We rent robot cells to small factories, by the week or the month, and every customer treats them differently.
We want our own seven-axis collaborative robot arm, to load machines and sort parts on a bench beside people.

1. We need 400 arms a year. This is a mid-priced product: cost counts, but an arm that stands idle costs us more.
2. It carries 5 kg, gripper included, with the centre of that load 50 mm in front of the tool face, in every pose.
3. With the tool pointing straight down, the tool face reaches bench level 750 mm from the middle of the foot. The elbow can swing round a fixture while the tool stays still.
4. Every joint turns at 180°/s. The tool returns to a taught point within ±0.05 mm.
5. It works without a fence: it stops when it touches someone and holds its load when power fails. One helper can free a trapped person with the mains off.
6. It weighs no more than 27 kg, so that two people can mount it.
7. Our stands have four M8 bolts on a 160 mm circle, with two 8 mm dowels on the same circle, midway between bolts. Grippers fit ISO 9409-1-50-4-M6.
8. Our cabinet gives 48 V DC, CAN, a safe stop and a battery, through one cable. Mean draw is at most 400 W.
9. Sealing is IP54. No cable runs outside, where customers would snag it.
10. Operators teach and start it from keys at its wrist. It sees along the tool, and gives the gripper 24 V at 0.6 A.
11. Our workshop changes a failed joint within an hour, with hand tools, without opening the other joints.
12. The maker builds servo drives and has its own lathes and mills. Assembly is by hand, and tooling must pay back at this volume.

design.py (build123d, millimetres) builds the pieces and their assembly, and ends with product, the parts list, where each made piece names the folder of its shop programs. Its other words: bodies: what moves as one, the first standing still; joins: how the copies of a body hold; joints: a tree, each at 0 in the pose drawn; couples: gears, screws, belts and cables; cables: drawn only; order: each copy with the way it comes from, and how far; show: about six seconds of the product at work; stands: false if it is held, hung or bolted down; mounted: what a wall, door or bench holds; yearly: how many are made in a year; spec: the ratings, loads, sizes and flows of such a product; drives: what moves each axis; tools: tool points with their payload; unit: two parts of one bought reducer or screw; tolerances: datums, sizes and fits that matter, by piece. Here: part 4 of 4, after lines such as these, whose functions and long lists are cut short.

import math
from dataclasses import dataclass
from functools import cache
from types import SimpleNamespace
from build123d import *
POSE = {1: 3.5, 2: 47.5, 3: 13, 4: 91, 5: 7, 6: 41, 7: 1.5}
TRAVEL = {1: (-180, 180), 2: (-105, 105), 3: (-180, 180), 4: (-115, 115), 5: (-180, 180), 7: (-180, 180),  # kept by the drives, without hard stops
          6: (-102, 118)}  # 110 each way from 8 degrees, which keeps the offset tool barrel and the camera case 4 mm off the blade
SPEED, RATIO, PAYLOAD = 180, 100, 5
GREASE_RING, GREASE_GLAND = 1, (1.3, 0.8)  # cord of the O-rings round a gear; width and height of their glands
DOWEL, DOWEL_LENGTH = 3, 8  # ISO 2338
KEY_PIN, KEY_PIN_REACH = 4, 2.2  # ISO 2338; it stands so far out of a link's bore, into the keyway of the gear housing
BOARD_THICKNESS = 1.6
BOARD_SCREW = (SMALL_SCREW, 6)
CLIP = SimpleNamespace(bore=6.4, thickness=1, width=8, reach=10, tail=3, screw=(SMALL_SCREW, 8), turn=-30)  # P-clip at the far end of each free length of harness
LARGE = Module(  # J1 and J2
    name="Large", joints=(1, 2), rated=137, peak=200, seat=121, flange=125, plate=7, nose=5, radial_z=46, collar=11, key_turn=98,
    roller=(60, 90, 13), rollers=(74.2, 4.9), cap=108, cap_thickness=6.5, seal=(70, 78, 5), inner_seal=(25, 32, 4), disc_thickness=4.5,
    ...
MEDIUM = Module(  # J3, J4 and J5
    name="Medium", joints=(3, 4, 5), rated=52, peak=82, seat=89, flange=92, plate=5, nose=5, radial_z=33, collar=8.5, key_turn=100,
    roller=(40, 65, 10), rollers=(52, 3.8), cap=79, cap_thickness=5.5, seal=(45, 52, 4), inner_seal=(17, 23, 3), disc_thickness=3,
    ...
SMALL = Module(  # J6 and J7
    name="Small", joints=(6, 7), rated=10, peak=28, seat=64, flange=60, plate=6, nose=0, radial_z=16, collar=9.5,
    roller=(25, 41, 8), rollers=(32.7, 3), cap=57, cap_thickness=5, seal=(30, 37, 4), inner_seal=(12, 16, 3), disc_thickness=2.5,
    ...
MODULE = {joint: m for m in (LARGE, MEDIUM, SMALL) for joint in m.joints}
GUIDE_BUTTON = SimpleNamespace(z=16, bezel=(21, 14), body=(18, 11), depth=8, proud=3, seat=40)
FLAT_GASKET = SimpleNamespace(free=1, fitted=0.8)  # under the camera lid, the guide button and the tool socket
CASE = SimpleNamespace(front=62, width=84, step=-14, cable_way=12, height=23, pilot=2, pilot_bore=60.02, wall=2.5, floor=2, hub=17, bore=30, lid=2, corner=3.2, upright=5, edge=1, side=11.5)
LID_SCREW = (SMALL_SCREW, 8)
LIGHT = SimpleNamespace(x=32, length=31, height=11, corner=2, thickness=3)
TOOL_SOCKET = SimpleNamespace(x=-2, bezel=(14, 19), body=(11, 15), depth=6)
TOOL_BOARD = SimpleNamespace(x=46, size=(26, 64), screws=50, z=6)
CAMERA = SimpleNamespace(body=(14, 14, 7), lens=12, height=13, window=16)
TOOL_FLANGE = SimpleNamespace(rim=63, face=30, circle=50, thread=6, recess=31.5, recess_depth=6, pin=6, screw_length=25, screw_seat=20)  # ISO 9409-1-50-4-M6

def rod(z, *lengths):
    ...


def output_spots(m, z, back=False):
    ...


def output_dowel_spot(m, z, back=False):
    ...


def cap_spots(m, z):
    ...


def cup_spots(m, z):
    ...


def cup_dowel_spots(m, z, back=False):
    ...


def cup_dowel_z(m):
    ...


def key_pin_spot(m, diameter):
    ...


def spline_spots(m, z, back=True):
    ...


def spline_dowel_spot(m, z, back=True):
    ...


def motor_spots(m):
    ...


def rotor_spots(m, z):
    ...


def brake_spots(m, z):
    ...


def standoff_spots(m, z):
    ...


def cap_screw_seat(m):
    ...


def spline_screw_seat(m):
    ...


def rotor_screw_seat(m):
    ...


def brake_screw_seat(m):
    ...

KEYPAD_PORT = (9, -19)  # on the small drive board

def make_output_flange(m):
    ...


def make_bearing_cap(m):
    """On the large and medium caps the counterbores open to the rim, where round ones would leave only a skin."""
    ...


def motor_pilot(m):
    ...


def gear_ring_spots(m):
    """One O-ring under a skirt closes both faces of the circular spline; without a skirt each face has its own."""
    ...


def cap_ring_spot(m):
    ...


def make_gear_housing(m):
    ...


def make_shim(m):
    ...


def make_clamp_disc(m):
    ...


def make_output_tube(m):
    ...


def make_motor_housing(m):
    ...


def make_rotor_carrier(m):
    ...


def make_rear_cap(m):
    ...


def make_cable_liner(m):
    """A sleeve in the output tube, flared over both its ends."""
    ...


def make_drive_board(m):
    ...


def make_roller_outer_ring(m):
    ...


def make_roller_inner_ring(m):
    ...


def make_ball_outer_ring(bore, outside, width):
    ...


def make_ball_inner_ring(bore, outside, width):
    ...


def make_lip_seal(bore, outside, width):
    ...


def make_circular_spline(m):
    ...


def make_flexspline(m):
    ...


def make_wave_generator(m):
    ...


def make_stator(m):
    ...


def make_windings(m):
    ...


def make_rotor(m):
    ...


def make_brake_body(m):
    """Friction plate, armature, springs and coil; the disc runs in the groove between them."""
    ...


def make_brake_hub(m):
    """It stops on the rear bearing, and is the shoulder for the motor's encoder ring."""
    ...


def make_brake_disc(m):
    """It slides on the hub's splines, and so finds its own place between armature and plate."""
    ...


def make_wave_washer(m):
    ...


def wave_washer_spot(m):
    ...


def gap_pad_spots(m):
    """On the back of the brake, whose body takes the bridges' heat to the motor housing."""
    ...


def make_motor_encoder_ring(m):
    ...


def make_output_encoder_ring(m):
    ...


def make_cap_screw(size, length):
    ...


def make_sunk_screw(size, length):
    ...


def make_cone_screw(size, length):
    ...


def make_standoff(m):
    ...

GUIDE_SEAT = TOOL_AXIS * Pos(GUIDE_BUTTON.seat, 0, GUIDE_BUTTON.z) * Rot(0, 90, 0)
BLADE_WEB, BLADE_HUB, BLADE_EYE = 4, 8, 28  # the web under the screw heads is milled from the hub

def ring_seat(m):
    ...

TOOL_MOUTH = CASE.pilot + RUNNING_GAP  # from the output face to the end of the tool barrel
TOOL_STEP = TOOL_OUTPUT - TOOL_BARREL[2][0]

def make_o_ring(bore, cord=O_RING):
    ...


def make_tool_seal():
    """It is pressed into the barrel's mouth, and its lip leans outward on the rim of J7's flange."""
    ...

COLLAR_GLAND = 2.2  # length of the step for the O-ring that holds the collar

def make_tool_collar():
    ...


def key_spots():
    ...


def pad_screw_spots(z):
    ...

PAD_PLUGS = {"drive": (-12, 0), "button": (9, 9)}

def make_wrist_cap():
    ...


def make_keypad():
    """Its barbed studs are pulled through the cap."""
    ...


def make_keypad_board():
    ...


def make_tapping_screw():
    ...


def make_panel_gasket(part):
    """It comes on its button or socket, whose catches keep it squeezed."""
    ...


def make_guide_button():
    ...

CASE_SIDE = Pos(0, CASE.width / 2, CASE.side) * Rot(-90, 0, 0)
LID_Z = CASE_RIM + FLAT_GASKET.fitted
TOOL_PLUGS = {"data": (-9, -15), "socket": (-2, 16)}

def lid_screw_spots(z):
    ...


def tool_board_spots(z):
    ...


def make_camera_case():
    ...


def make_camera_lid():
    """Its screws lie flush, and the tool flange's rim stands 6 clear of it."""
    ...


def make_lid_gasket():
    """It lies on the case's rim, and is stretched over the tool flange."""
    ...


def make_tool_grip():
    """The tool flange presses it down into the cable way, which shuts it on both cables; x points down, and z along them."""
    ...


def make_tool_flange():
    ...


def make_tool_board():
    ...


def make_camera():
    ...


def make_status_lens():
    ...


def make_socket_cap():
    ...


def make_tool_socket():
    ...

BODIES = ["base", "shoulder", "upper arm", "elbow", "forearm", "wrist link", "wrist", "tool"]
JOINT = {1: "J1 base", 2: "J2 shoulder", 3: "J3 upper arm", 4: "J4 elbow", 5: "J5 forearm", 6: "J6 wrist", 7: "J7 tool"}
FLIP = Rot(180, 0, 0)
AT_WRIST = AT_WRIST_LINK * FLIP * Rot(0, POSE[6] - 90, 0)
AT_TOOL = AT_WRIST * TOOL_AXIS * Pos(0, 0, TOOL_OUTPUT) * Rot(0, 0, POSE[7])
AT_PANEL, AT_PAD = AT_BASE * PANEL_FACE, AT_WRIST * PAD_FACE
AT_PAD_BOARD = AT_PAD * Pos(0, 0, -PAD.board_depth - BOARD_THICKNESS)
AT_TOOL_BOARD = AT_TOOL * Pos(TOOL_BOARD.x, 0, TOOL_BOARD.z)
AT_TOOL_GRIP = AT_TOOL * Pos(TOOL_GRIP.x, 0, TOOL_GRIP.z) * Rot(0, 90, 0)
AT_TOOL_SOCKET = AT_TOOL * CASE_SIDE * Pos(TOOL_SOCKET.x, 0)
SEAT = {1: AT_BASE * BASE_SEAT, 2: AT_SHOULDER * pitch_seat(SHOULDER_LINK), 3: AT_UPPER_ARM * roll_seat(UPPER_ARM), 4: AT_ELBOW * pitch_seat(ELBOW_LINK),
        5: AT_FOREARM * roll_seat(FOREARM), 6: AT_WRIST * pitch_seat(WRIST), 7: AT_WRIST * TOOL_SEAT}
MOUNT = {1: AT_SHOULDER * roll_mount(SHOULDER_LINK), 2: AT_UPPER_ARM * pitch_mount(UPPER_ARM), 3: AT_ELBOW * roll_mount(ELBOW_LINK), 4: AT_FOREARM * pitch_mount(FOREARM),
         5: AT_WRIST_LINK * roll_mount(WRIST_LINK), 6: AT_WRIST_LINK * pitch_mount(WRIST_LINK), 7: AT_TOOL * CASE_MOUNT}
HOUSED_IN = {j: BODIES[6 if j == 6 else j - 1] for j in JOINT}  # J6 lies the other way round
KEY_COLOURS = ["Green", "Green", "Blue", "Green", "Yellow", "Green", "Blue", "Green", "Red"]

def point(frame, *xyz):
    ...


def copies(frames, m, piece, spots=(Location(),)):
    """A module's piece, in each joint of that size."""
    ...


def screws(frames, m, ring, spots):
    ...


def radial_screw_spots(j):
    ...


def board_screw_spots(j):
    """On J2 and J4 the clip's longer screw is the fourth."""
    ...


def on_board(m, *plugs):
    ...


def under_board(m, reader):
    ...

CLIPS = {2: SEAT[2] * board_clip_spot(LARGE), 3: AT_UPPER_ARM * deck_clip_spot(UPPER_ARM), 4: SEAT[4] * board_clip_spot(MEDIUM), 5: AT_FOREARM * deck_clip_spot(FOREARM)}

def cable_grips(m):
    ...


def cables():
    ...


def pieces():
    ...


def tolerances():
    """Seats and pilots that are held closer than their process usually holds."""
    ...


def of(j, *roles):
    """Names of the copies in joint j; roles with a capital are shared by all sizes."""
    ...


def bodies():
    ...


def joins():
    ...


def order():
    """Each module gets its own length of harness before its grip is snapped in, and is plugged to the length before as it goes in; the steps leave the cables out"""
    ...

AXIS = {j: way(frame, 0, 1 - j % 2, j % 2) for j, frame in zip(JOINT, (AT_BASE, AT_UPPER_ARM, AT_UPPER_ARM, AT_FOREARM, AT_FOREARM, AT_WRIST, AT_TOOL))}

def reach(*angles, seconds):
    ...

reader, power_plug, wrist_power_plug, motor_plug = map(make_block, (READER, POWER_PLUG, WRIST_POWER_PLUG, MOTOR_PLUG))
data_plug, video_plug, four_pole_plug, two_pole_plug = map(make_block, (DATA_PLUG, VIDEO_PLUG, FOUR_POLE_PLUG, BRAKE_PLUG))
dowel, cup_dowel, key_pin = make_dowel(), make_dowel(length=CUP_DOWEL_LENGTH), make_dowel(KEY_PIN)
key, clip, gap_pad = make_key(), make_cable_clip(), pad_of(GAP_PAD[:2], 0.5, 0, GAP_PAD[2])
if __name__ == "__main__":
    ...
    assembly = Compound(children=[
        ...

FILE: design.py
        *copies(SEAT, LARGE, make_rotor_carrier(LARGE)),  # Large rotor carrier
        *copies(MOUNT, LARGE, make_output_flange(LARGE)),  # Large output flange
        *copies(MOUNT, LARGE, make_shim(LARGE)),  # Large shim
        *copies(MOUNT, LARGE, make_clamp_disc(LARGE)),  # Large clamp disc
        *copies(MOUNT, LARGE, make_output_tube(LARGE)),  # Large output tube
        *copies(MOUNT, LARGE, make_cable_liner(LARGE)),  # Large cable liner
        *copies(SEAT, LARGE, make_drive_board(LARGE), [Pos(Z=LARGE.board_z)]),  # Large drive board
        *copies(SEAT, LARGE, make_circular_spline(LARGE)),  # Large circular spline
        *copies(MOUNT, LARGE, make_flexspline(LARGE)),  # Large flexspline
        *copies(SEAT, LARGE, make_wave_generator(LARGE)),  # Large wave generator
        *copies(SEAT, LARGE, make_stator(LARGE)),  # Large stator
        *copies(SEAT, LARGE, make_windings(LARGE)),  # Large windings
        *copies(SEAT, LARGE, make_rotor(LARGE)),  # Large rotor
        *copies(SEAT, LARGE, make_brake_body(LARGE)),  # Large brake body
        *copies(SEAT, LARGE, make_brake_disc(LARGE)),  # Large brake disc
        *copies(SEAT, LARGE, make_brake_hub(LARGE)),  # Large brake hub
        *copies(SEAT, LARGE, make_wave_washer(LARGE), wave_washer_spot(LARGE)),  # Large wave washer
        *copies(SEAT, LARGE, make_o_ring(LARGE.roller[1], GREASE_RING), cap_ring_spot(LARGE)),  # Large cap O-ring
        *copies(SEAT, LARGE, make_o_ring(motor_pilot(LARGE), GREASE_RING), gear_ring_spots(LARGE)),  # Large gear O-ring
        *cable_grips(LARGE),  # Large cable grip
        *copies(SEAT, LARGE, make_roller_outer_ring(LARGE), [Pos(Z=LARGE.roller_z)]),  # Large roller bearing outer ring
        *copies(MOUNT, LARGE, make_roller_inner_ring(LARGE), [Pos(Z=LARGE.roller_z)]),  # Large roller bearing inner ring
        *copies(SEAT, LARGE, make_ball_outer_ring(*LARGE.front_bearing), [Pos(Z=LARGE.front_bearing_z)]),  # Large front bearing outer ring
        *copies(SEAT, LARGE, make_ball_inner_ring(*LARGE.front_bearing), [Pos(Z=LARGE.front_bearing_z)]),  # Large front bearing inner ring
        *copies(SEAT, LARGE, make_ball_outer_ring(*LARGE.rear_bearing), [Pos(Z=LARGE.rear_bearing_z)]),  # Large rear bearing outer ring
        *copies(SEAT, LARGE, make_ball_inner_ring(*LARGE.rear_bearing), [Pos(Z=LARGE.rear_bearing_z)]),  # Large rear bearing inner ring
        *copies(SEAT, LARGE, make_ball_outer_ring(*LARGE.tube_bearing), [Pos(Z=LARGE.tube_bearing_z)]),  # Large tube bearing outer ring
        *copies(MOUNT, LARGE, make_ball_inner_ring(*LARGE.tube_bearing), [Pos(Z=LARGE.tube_bearing_z)]),  # Large tube bearing inner ring
        *copies(SEAT, LARGE, make_lip_seal(*LARGE.seal), [Pos(Z=LARGE.cap_z)]),  # Large output seal
        *copies(SEAT, LARGE, make_lip_seal(*LARGE.inner_seal), [Pos(Z=LARGE.spline_z + LARGE.inner_seal[2]) * FLIP]),  # Large inner seal
        *copies(SEAT, LARGE, make_motor_encoder_ring(LARGE)),  # Large motor encoder ring
        *copies(MOUNT, LARGE, make_output_encoder_ring(LARGE)),  # Large output encoder ring
        *copies(SEAT, LARGE, reader, under_board(LARGE, "motor")),  # Large motor encoder reader
        *copies(SEAT, LARGE, reader, under_board(LARGE, "output")),  # Large output encoder reader
        *copies(SEAT, LARGE, make_standoff(LARGE), [spot * FLIP for spot in standoff_spots(LARGE, LARGE.brake_z)]),  # Large standoff
        *screws(SEAT, LARGE, LARGE.cap_screws, cap_spots(LARGE, cap_screw_seat(LARGE))),  # Large cap screw, thread lock
        *screws(MOUNT, LARGE, LARGE.cup_screws, cup_spots(LARGE, -LARGE.nose)),  # Large cup screw, thread lock
        *screws(SEAT, LARGE, LARGE.spline_screws, spline_spots(LARGE, spline_screw_seat(LARGE))),  # Large spline screw, thread lock
        *screws(SEAT, LARGE, LARGE.rotor_screws, rotor_spots(LARGE, rotor_screw_seat(LARGE))),  # Large rotor screw, thread lock
        *screws(SEAT, LARGE, LARGE.brake_screws, brake_spots(LARGE, brake_screw_seat(LARGE))),  # Large brake screw, thread lock
        *[spot * make_cap_screw(*BOARD_SCREW) for j in LARGE.joints for spot in board_screw_spots(j)],  # Large board screw, thread lock
        *screws(MOUNT, LARGE, LARGE.output_screws, output_spots(LARGE, LARGE.plate, True)),  # Large output screw, thread lock
        *[spot * make_cone_screw(*LARGE.radial_screws[:2]) for j in LARGE.joints for spot in radial_screw_spots(j)],  # Large radial screw, thread lock
        *copies(SEAT, MEDIUM, make_gear_housing(MEDIUM)),  # Medium gear housing
        *copies(SEAT, MEDIUM, make_bearing_cap(MEDIUM)),  # Medium bearing cap
        *copies(SEAT, MEDIUM, make_motor_housing(MEDIUM)),  # Medium motor housing
        *copies(SEAT, MEDIUM, make_rear_cap(MEDIUM)),  # Medium rear cap
        *copies(SEAT, MEDIUM, make_rotor_carrier(MEDIUM)),  # Medium rotor carrier
        *copies(MOUNT, MEDIUM, make_output_flange(MEDIUM)),  # Medium output flange
        *copies(MOUNT, MEDIUM, make_shim(MEDIUM)),  # Medium shim
        *copies(MOUNT, MEDIUM, make_clamp_disc(MEDIUM)),  # Medium clamp disc
        *copies(MOUNT, MEDIUM, make_output_tube(MEDIUM)),  # Medium output tube
        *copies(MOUNT, MEDIUM, make_cable_liner(MEDIUM)),  # Medium cable liner
        *copies(SEAT, MEDIUM, make_drive_board(MEDIUM), [Pos(Z=MEDIUM.board_z)]),  # Medium drive board
        *copies(SEAT, MEDIUM, make_circular_spline(MEDIUM)),  # Medium circular spline
        *copies(MOUNT, MEDIUM, make_flexspline(MEDIUM)),  # Medium flexspline
        *copies(SEAT, MEDIUM, make_wave_generator(MEDIUM)),  # Medium wave generator
        *copies(SEAT, MEDIUM, make_stator(MEDIUM)),  # Medium stator
        *copies(SEAT, MEDIUM, make_windings(MEDIUM)),  # Medium windings
        *copies(SEAT, MEDIUM, make_rotor(MEDIUM)),  # Medium rotor
        *copies(SEAT, MEDIUM, make_brake_body(MEDIUM)),  # Medium brake body
        *copies(SEAT, MEDIUM, make_brake_disc(MEDIUM)),  # Medium brake disc
        *copies(SEAT, MEDIUM, make_brake_hub(MEDIUM)),  # Medium brake hub
        *copies(SEAT, MEDIUM, make_wave_washer(MEDIUM), wave_washer_spot(MEDIUM)),  # Medium wave washer
        *copies(SEAT, MEDIUM, make_o_ring(MEDIUM.roller[1], GREASE_RING), cap_ring_spot(MEDIUM)),  # Medium cap O-ring
        *copies(SEAT, MEDIUM, make_o_ring(motor_pilot(MEDIUM), GREASE_RING), gear_ring_spots(MEDIUM)),  # Medium gear O-ring
        *cable_grips(MEDIUM),  # Medium cable grip
        *copies(SEAT, MEDIUM, make_roller_outer_ring(MEDIUM), [Pos(Z=MEDIUM.roller_z)]),  # Medium roller bearing outer ring
        *copies(MOUNT, MEDIUM, make_roller_inner_ring(MEDIUM), [Pos(Z=MEDIUM.roller_z)]),  # Medium roller bearing inner ring
        *copies(SEAT, MEDIUM, make_ball_outer_ring(*MEDIUM.front_bearing), [Pos(Z=MEDIUM.front_bearing_z)]),  # Medium front bearing outer ring
        *copies(SEAT, MEDIUM, make_ball_inner_ring(*MEDIUM.front_bearing), [Pos(Z=MEDIUM.front_bearing_z)]),  # Medium front bearing inner ring
        *copies(SEAT, MEDIUM, make_ball_outer_ring(*MEDIUM.rear_bearing), [Pos(Z=MEDIUM.rear_bearing_z)]),  # Medium rear bearing outer ring
        *copies(SEAT, MEDIUM, make_ball_inner_ring(*MEDIUM.rear_bearing), [Pos(Z=MEDIUM.rear_bearing_z)]),  # Medium rear bearing inner ring
        *copies(SEAT, MEDIUM, make_ball_outer_ring(*MEDIUM.tube_bearing), [Pos(Z=MEDIUM.tube_bearing_z)]),  # Medium tube bearing outer ring
        *copies(MOUNT, MEDIUM, make_ball_inner_ring(*MEDIUM.tube_bearing), [Pos(Z=MEDIUM.tube_bearing_z)]),  # Medium tube bearing inner ring
        *copies(SEAT, MEDIUM, make_lip_seal(*MEDIUM.seal), [Pos(Z=MEDIUM.cap_z)]),  # Medium output seal
        *copies(SEAT, MEDIUM, make_lip_seal(*MEDIUM.inner_seal), [Pos(Z=MEDIUM.spline_z + MEDIUM.inner_seal[2]) * FLIP]),  # Medium inner seal
        *copies(SEAT, MEDIUM, make_motor_encoder_ring(MEDIUM)),  # Medium motor encoder ring
        *copies(MOUNT, MEDIUM, make_output_encoder_ring(MEDIUM)),  # Medium output encoder ring
        *copies(SEAT, MEDIUM, reader, under_board(MEDIUM, "motor")),  # Medium motor encoder reader
        *copies(SEAT, MEDIUM, reader, under_board(MEDIUM, "output")),  # Medium output encoder reader
        *copies(SEAT, MEDIUM, make_standoff(MEDIUM), [spot * FLIP for spot in standoff_spots(MEDIUM, MEDIUM.brake_z)]),  # Medium standoff
        *screws(SEAT, MEDIUM, MEDIUM.cap_screws, cap_spots(MEDIUM, cap_screw_seat(MEDIUM))),  # Medium cap screw, thread lock
        *screws(MOUNT, MEDIUM, MEDIUM.cup_screws, cup_spots(MEDIUM, -MEDIUM.nose)),  # Medium cup screw, thread lock
        *screws(SEAT, MEDIUM, MEDIUM.spline_screws, spline_spots(MEDIUM, spline_screw_seat(MEDIUM))),  # Medium spline screw, thread lock
        *screws(SEAT, MEDIUM, MEDIUM.motor_screws, motor_spots(MEDIUM)),  # Medium motor screw, thread lock
        *screws(SEAT, MEDIUM, MEDIUM.rotor_screws, rotor_spots(MEDIUM, rotor_screw_seat(MEDIUM))),  # Medium rotor screw, thread lock
        *screws(SEAT, MEDIUM, MEDIUM.brake_screws, brake_spots(MEDIUM, brake_screw_seat(MEDIUM))),  # Medium brake screw, thread lock
        *[spot * make_cap_screw(*BOARD_SCREW) for j in MEDIUM.joints for spot in board_screw_spots(j)],  # Medium board screw, thread lock
        *screws(MOUNT, MEDIUM, MEDIUM.output_screws, output_spots(MEDIUM, MEDIUM.plate, True)),  # Medium output screw, thread lock
        *[spot * make_cone_screw(*MEDIUM.radial_screws[:2]) for j in MEDIUM.joints for spot in radial_screw_spots(j)],  # Medium radial screw, thread lock
        *copies(SEAT, SMALL, make_gear_housing(SMALL)),  # Small gear housing
        *copies(SEAT, SMALL, make_bearing_cap(SMALL)),  # Small bearing cap
        *copies(SEAT, SMALL, make_motor_housing(SMALL)),  # Small motor housing
        *copies(SEAT, SMALL, make_rear_cap(SMALL)),  # Small rear cap
        *copies(SEAT, SMALL, make_rotor_carrier(SMALL)),  # Small rotor carrier
        *copies(MOUNT, SMALL, make_output_flange(SMALL)),  # Small output flange
        *copies(MOUNT, SMALL, make_shim(SMALL)),  # Small shim
        *copies(MOUNT, SMALL, make_clamp_disc(SMALL)),  # Small clamp disc
        *copies(MOUNT, SMALL, make_output_tube(SMALL)),  # Small output tube
        *copies(MOUNT, SMALL, make_cable_liner(SMALL)),  # Small cable liner
        *copies(SEAT, SMALL, make_drive_board(SMALL), [Pos(Z=SMALL.board_z)]),  # Small drive board
        *copies(SEAT, SMALL, make_circular_spline(SMALL)),  # Small circular spline
        *copies(MOUNT, SMALL, make_flexspline(SMALL)),  # Small flexspline
        *copies(SEAT, SMALL, make_wave_generator(SMALL)),  # Small wave generator
        *copies(SEAT, SMALL, make_stator(SMALL)),  # Small stator
        *copies(SEAT, SMALL, make_windings(SMALL)),  # Small windings
        *copies(SEAT, SMALL, make_rotor(SMALL)),  # Small rotor
        *copies(SEAT, SMALL, make_brake_body(SMALL)),  # Small brake body
        *copies(SEAT, SMALL, make_brake_disc(SMALL)),  # Small brake disc
        *copies(SEAT, SMALL, make_brake_hub(SMALL)),  # Small brake hub
        *copies(SEAT, SMALL, make_wave_washer(SMALL), wave_washer_spot(SMALL)),  # Small wave washer
        *copies(SEAT, SMALL, make_o_ring(SMALL.roller[1], GREASE_RING), cap_ring_spot(SMALL)),  # Small cap O-ring
        *copies(SEAT, SMALL, make_o_ring(motor_pilot(SMALL), GREASE_RING), gear_ring_spots(SMALL)),  # Small gear O-ring
        *cable_grips(SMALL),  # Small cable grip
        *copies(SEAT, SMALL, make_roller_outer_ring(SMALL), [Pos(Z=SMALL.roller_z)]),  # Small roller bearing outer ring
        *copies(MOUNT, SMALL, make_roller_inner_ring(SMALL), [Pos(Z=SMALL.roller_z)]),  # Small roller bearing inner ring
        *copies(SEAT, SMALL, make_ball_outer_ring(*SMALL.front_bearing), [Pos(Z=SMALL.front_bearing_z)]),  # Small front bearing outer ring
        *copies(SEAT, SMALL, make_ball_inner_ring(*SMALL.front_bearing), [Pos(Z=SMALL.front_bearing_z)]),  # Small front bearing inner ring
        *copies(SEAT, SMALL, make_ball_outer_ring(*SMALL.rear_bearing), [Pos(Z=SMALL.rear_bearing_z)]),  # Small rear bearing outer ring
        *copies(SEAT, SMALL, make_ball_inner_ring(*SMALL.rear_bearing), [Pos(Z=SMALL.rear_bearing_z)]),  # Small rear bearing inner ring
        *copies(SEAT, SMALL, make_ball_outer_ring(*SMALL.tube_bearing), [Pos(Z=SMALL.tube_bearing_z)]),  # Small tube bearing outer ring
        *copies(MOUNT, SMALL, make_ball_inner_ring(*SMALL.tube_bearing), [Pos(Z=SMALL.tube_bearing_z)]),  # Small tube bearing inner ring
        *copies(SEAT, SMALL, make_lip_seal(*SMALL.seal), [Pos(Z=SMALL.cap_z)]),  # Small output seal
        *copies(SEAT, SMALL, make_lip_seal(*SMALL.inner_seal), [Pos(Z=SMALL.spline_z + SMALL.inner_seal[2]) * FLIP]),  # Small inner seal
        *copies(SEAT, SMALL, make_motor_encoder_ring(SMALL)),  # Small motor encoder ring
        *copies(MOUNT, SMALL, make_output_encoder_ring(SMALL)),  # Small output encoder ring
        *copies(SEAT, SMALL, reader, under_board(SMALL, "motor")),  # Small motor encoder reader
        *copies(SEAT, SMALL, reader, under_board(SMALL, "output")),  # Small output encoder reader
        *copies(SEAT, SMALL, make_standoff(SMALL), [spot * FLIP for spot in standoff_spots(SMALL, SMALL.brake_z)]),  # Small standoff
        *screws(SEAT, SMALL, SMALL.cap_screws, cap_spots(SMALL, cap_screw_seat(SMALL))),  # Small cap screw, thread lock
        *screws(MOUNT, SMALL, SMALL.cup_screws, cup_spots(SMALL, -SMALL.nose)),  # Small cup screw, thread lock
        *screws(SEAT, SMALL, SMALL.spline_screws, spline_spots(SMALL, spline_screw_seat(SMALL))),  # Small spline screw, thread lock
        *screws(SEAT, SMALL, SMALL.motor_screws, motor_spots(SMALL)),  # Small motor screw, thread lock
        *screws(SEAT, SMALL, SMALL.rotor_screws, rotor_spots(SMALL, rotor_screw_seat(SMALL))),  # Small rotor screw, thread lock
        *screws(SEAT, SMALL, SMALL.brake_screws, brake_spots(SMALL, brake_screw_seat(SMALL))),  # Small brake screw, thread lock
        *[spot * make_cap_screw(*BOARD_SCREW) for j in SMALL.joints for spot in board_screw_spots(j)],  # Small board screw, thread lock
        *[MOUNT[6] * spot * make_cap_screw(*SMALL.output_screws[:2]) for spot in output_spots(SMALL, -BLADE_WEB, True)],  # Small output screw, thread lock
        *[spot * make_cone_screw(*SMALL.radial_screws[:2]) for j in SMALL.joints for spot in radial_screw_spots(j)],  # Small radial screw, thread lock
        *[SEAT[j] * spot * dowel for j, m in MODULE.items() for spot in spline_dowel_spot(m, m.spline_z + DOWEL_LENGTH / 2)],  # Spline dowel
        *[MOUNT[j] * spot * dowel for j, m in MODULE.items() for spot in output_dowel_spot(m, -DOWEL_LENGTH / 2)],  # Output dowel
        *[MOUNT[j] * spot * cup_dowel for j, m in MODULE.items() for spot in cup_dowel_spots(m, cup_dowel_z(m))],  # Cup dowel
        *[SEAT[j] * key_pin_spot(m, m.seat + 2 * (DOWEL_LENGTH - KEY_PIN_REACH)) * key_pin for j, m in MODULE.items() if m is not SMALL],  # Key pin
        *[SEAT[j] * spot * gap_pad for j, m in MODULE.items() for spot in gap_pad_spots(m)],  # Gap pad
        *[spot * clip for spot in CLIPS.values()],  # Cable clip
        *[spot * Pos(Z=2 * CLIP.thickness) * make_cap_screw(*CLIP.screw) for spot in CLIPS.values()],  # Clip screw, thread lock
        *[MOUNT[7] * spot * dowel for spot in output_dowel_spot(SMALL, -CASE.hub - DOWEL_LENGTH / 2)],  # Output dowel
        *[SEAT[j] * spot * power_plug for j, m in MODULE.items() for spot in on_board(m, "power in", "power out") if m is not SMALL],  # Power plug
        *copies(SEAT, SMALL, wrist_power_plug, on_board(SMALL, "power in", "power out")),  # Wrist power plug
        *[SEAT[j] * spot * data_plug for j, m in MODULE.items() for spot in on_board(m, "data in", "data out")],  # Data plug
        *[SEAT[j] * spot * video_plug for j, m in MODULE.items() for spot in on_board(m, "video in", "video out")],  # Video plug
        *[SEAT[j] * spot * motor_plug for j, m in MODULE.items() for spot in on_board(m, "motor")],  # Motor plug
        *[SEAT[j] * spot * two_pole_plug for j, m in MODULE.items() for spot in on_board(m, "brake")],  # Two pole plug
        SEAT[7] * Pos(*KEYPAD_PORT, SMALL.board_z + BOARD_THICKNESS) * four_pole_plug,  # Four pole plug-1
        SEAT[7] * Pos(Z=TOOL_STEP - COLLAR_GLAND / 2) * make_o_ring(ring_seat(SMALL)),  # Collar O-ring-1
        SEAT[7] * make_tool_collar(),  # Tool collar-1
        SEAT[7] * Pos(Z=TOOL_MOUTH) * make_tool_seal(),  # Tool seal-1
        AT_WRIST * GUIDE_SEAT * make_guide_button(),  # Guide button-1
        AT_WRIST * GUIDE_SEAT * make_panel_gasket(GUIDE_BUTTON),  # Guide button gasket-1
        AT_PAD * make_wrist_cap(),  # Wrist cap-1
        AT_PAD * make_keypad(),  # Keypad-1
        *[AT_PAD * spot * key for spot, colour in zip(key_spots(), KEY_COLOURS) if colour == "Green"],  # Green key
        *[AT_PAD * spot * key for spot, colour in zip(key_spots(), KEY_COLOURS) if colour == "Blue"],  # Blue key
        *[AT_PAD * spot * key for spot, colour in zip(key_spots(), KEY_COLOURS) if colour == "Yellow"],  # Yellow key
        *[AT_PAD * spot * key for spot, colour in zip(key_spots(), KEY_COLOURS) if colour == "Red"],  # Red key
        AT_PAD_BOARD * make_keypad_board(),  # Keypad board-1
        *[AT_PAD_BOARD * spot * FLIP * make_tapping_screw() for spot in pad_screw_spots(0)],  # Keypad screw
        AT_PAD_BOARD * Pos(*PAD_PLUGS["drive"]) * FLIP * four_pole_plug,  # Four pole plug-2
        AT_PAD_BOARD * Pos(*PAD_PLUGS["button"]) * FLIP * two_pole_plug,  # Two pole plug-8
        AT_TOOL * make_camera_case(),  # Camera case-1
        AT_TOOL * CASE_SIDE * Pos(LIGHT.x, 0, -CASE.wall) * make_status_lens(),  # Status lens-1
        AT_TOOL_SOCKET * make_tool_socket(),  # Tool socket-1
        AT_TOOL_SOCKET * make_panel_gasket(TOOL_SOCKET),  # Tool socket gasket-1
        AT_TOOL_SOCKET * make_socket_cap(),  # Tool socket cap-1
        AT_TOOL_GRIP * make_tool_grip(),  # Tool cable grip-1
        AT_TOOL_BOARD * make_tool_board(),  # Tool board-1
        *[AT_TOOL_BOARD * spot * FLIP * make_cap_screw(*BOARD_SCREW) for spot in tool_board_spots(BOARD_THICKNESS)],  # Tool board screw, thread lock
        AT_TOOL_BOARD * Pos(Z=BOARD_THICKNESS) * make_camera(),  # Camera-1
        AT_TOOL_BOARD * Pos(*TOOL_PLUGS["data"], BOARD_THICKNESS) * data_plug,  # Data plug-15
        AT_TOOL_BOARD * Pos(*TOOL_PLUGS["socket"], BOARD_THICKNESS) * four_pole_plug,  # Four pole plug-3
        AT_TOOL * make_tool_flange(),  # Tool flange-1
        *[MOUNT[7] * spot * make_cap_screw(SMALL.output_screws[0], TOOL_FLANGE.screw_length) for spot in output_spots(SMALL, -TOOL_FLANGE.screw_seat, True)],  # Flange screw, thread lock
        AT_TOOL * Pos(Z=LID_Z - FLAT_GASKET.free) * make_lid_gasket(),  # Lid gasket-1
        AT_TOOL * Pos(Z=LID_Z) * make_camera_lid(),  # Camera lid-1
        AT_TOOL * Pos(TOOL_BOARD.x, 0, LID_Z) * rod(-1, (CAMERA.window, 0)),  # Camera window-1
        *[AT_TOOL * spot * FLIP * make_sunk_screw(*LID_SCREW) for spot in lid_screw_spots(LID_Z + CASE.lid)],  # Lid screw, thread lock
    ])

product = {
    "name": "Seven-axis collaborative robot arm, 5 kg",
    "yearly": 400,
    "pieces": pieces(),
    "bodies": bodies(),
    "joins": joins(),
    "tolerances": tolerances(),
    "joints": [{"name": joint, "type": "hinge", "on": BODIES[j - 1], "moves": BODIES[j], "at": point(SEAT[j], 0, 0, MODULE[j].roller_z), "axis": AXIS[j],
                "range": [end - POSE[j] for end in TRAVEL[j]]} for j, joint in JOINT.items()]
    + [{"name": f"{joint} rotor", "type": "hinge", "on": HOUSED_IN[j], "moves": f"{joint} rotor", "at": point(SEAT[j], 0, 0, MODULE[j].stack_z), "axis": AXIS[j]} for j, joint in JOINT.items()],
    "couples": [{"follows": f"{joint} rotor", "drive": joint, "ratio": RATIO if j == 6 else -RATIO, "between": of(j, "wave generator", "flexspline"), "unit": True} for j, joint in JOINT.items()],
    # Torques are the gears' ratings; at 70 % efficiency the motors give 168, 52 and 17 N m without a break.
    "drives": [{"joint": joint, "by": of(j, "stator", "rotor"), "rated": MODULE[j].rated, "peak": MODULE[j].peak, "speed": SPEED, "brake": True} for j, joint in JOINT.items()],
    "tools": [{"on": "Tool flange-1", "at": point(AT_TOOL, 0, 0, TOOL_FLANGE.face), "payload_kg": PAYLOAD}],
    # Rails, all from the cabinet by the base socket, and on from board to board
    #   Motors, 48 V, on the red and black wires: the controller plans its moves within 15 A (30 A for seconds). Slow fuses: 15 A in the cabinet, 8 A at the inlet of each
    #     medium board, 4 A at that of each small one. The braking resistor lies on the arm's side of the cabinet's contactor, and so stays on the bridges in a stop.
    #   Logic, 48 V, 1 A, in the grey cable: no stop cuts it, so that encoders, CAN, keypad and gripper stay alive. Each drive stores its angle and turn as its brake closes.
    #   Brakes, in the grey cable: 48 V to lift them, one after the other, and 24 V, 0.6 A to hold them. Nothing in the arm can feed this rail.
    #   Enable, 48 V, in the grey cable: it switches the gate drivers' 12 V by two transistors, without the controller.
    #   12 V, 0.2 A and 3.3 V, 0.3 A: converters from the logic rail on each drive board; that of J7 also feeds the keypad.
    #   Release, 48 V, in the grey cable: it lifts all brakes and shorts all windings by transistors of their own, without controller or logic rail. Enable locks it out.
    #   Return: the black wire, for all rails. The grey cable has no ground core between the drives, and each board breaks the coax's screen by capacitors,
    #     so that motor current finds no thin way back; an open black wire stops the drives beyond it and closes their brakes.
    #   24 V, 1 A and 3.3 V, 0.3 A: converters behind a fuse on the tool board, for camera and status light, and for the tool socket (0.6 A) by a switch that limits at 0.9 A.
    #   Earth: the green wire from the base socket to its own screw on the panel.
    # Stop (category 1): the drives halt the arm and hold it; the cabinet's safety relay cuts the brake rail, and after the brakes have closed, enable and the motor rail.
    # Freeing a person: a two-pole hold-to-run button on the pendant, which the helper takes to the arm, feeds brake rail and release from the cabinet's battery.
    #   The shorted windings let the loaded arm sink at no more than 10 degrees a second while it is pushed clear; the brakes close when the button is let go.
    # Loads and inputs
    #   Motors J1 and J2 (14 A, 21 A peak), J3 to J5 (7 A, 12 A peak), J6 and J7 (2 A, 6 A peak): the 40 kHz bridge on the joint's own drive board, by three phase wires and the motor plug.
    #   Brakes (0.1 to 0.25 A to lift): a low-side switch on that board, with a 33 V clamp that closes them fast, by two wires and the two pole plug.
    #   Motor and output encoders: readers soldered under that board, on its SPI bus. The motor's gives the angle, the output's tells its turn; the zero is taught in a fixture.
    #   Drives and tool board: CAN in the grey cable.
    #   Keys and lamps: the keypad board, by two twisted pairs to the I2C port of J7. Guide button: two wires to the keypad board.
    #   Camera and status light: on the tool board; the video goes to the base socket by the blue coax, plugged at each drive board. Tool socket: two twisted pairs from that board.
    "cables": cables(),
    "order": order(),
    "show": [
        reach(3.5, 62, 0, 88, 0, 30, 0, seconds=0.8),
        reach(3.5, 25, 0, 85, 0, 70, 0, seconds=0.9),
        reach(-50, 5, -60, 60, 70, 60, 90, seconds=1.3),
        reach(-95, 58, 0, 80, 0, 42, 170, seconds=1.3),
        reach(-30, -20, 50, 45, -80, -20, -30, seconds=1.6),
        reach(*POSE.values(), seconds=1.3)],
    "stands": False,
    "mounted": ["Base-1"],
    "spec": {"grams": 24000, "volts": 48, "watts": 400, "ip": 54,
             "mates": [["Tool flange-1", "PCD 50"], ["Base-1", "PCD 160"]]},
}
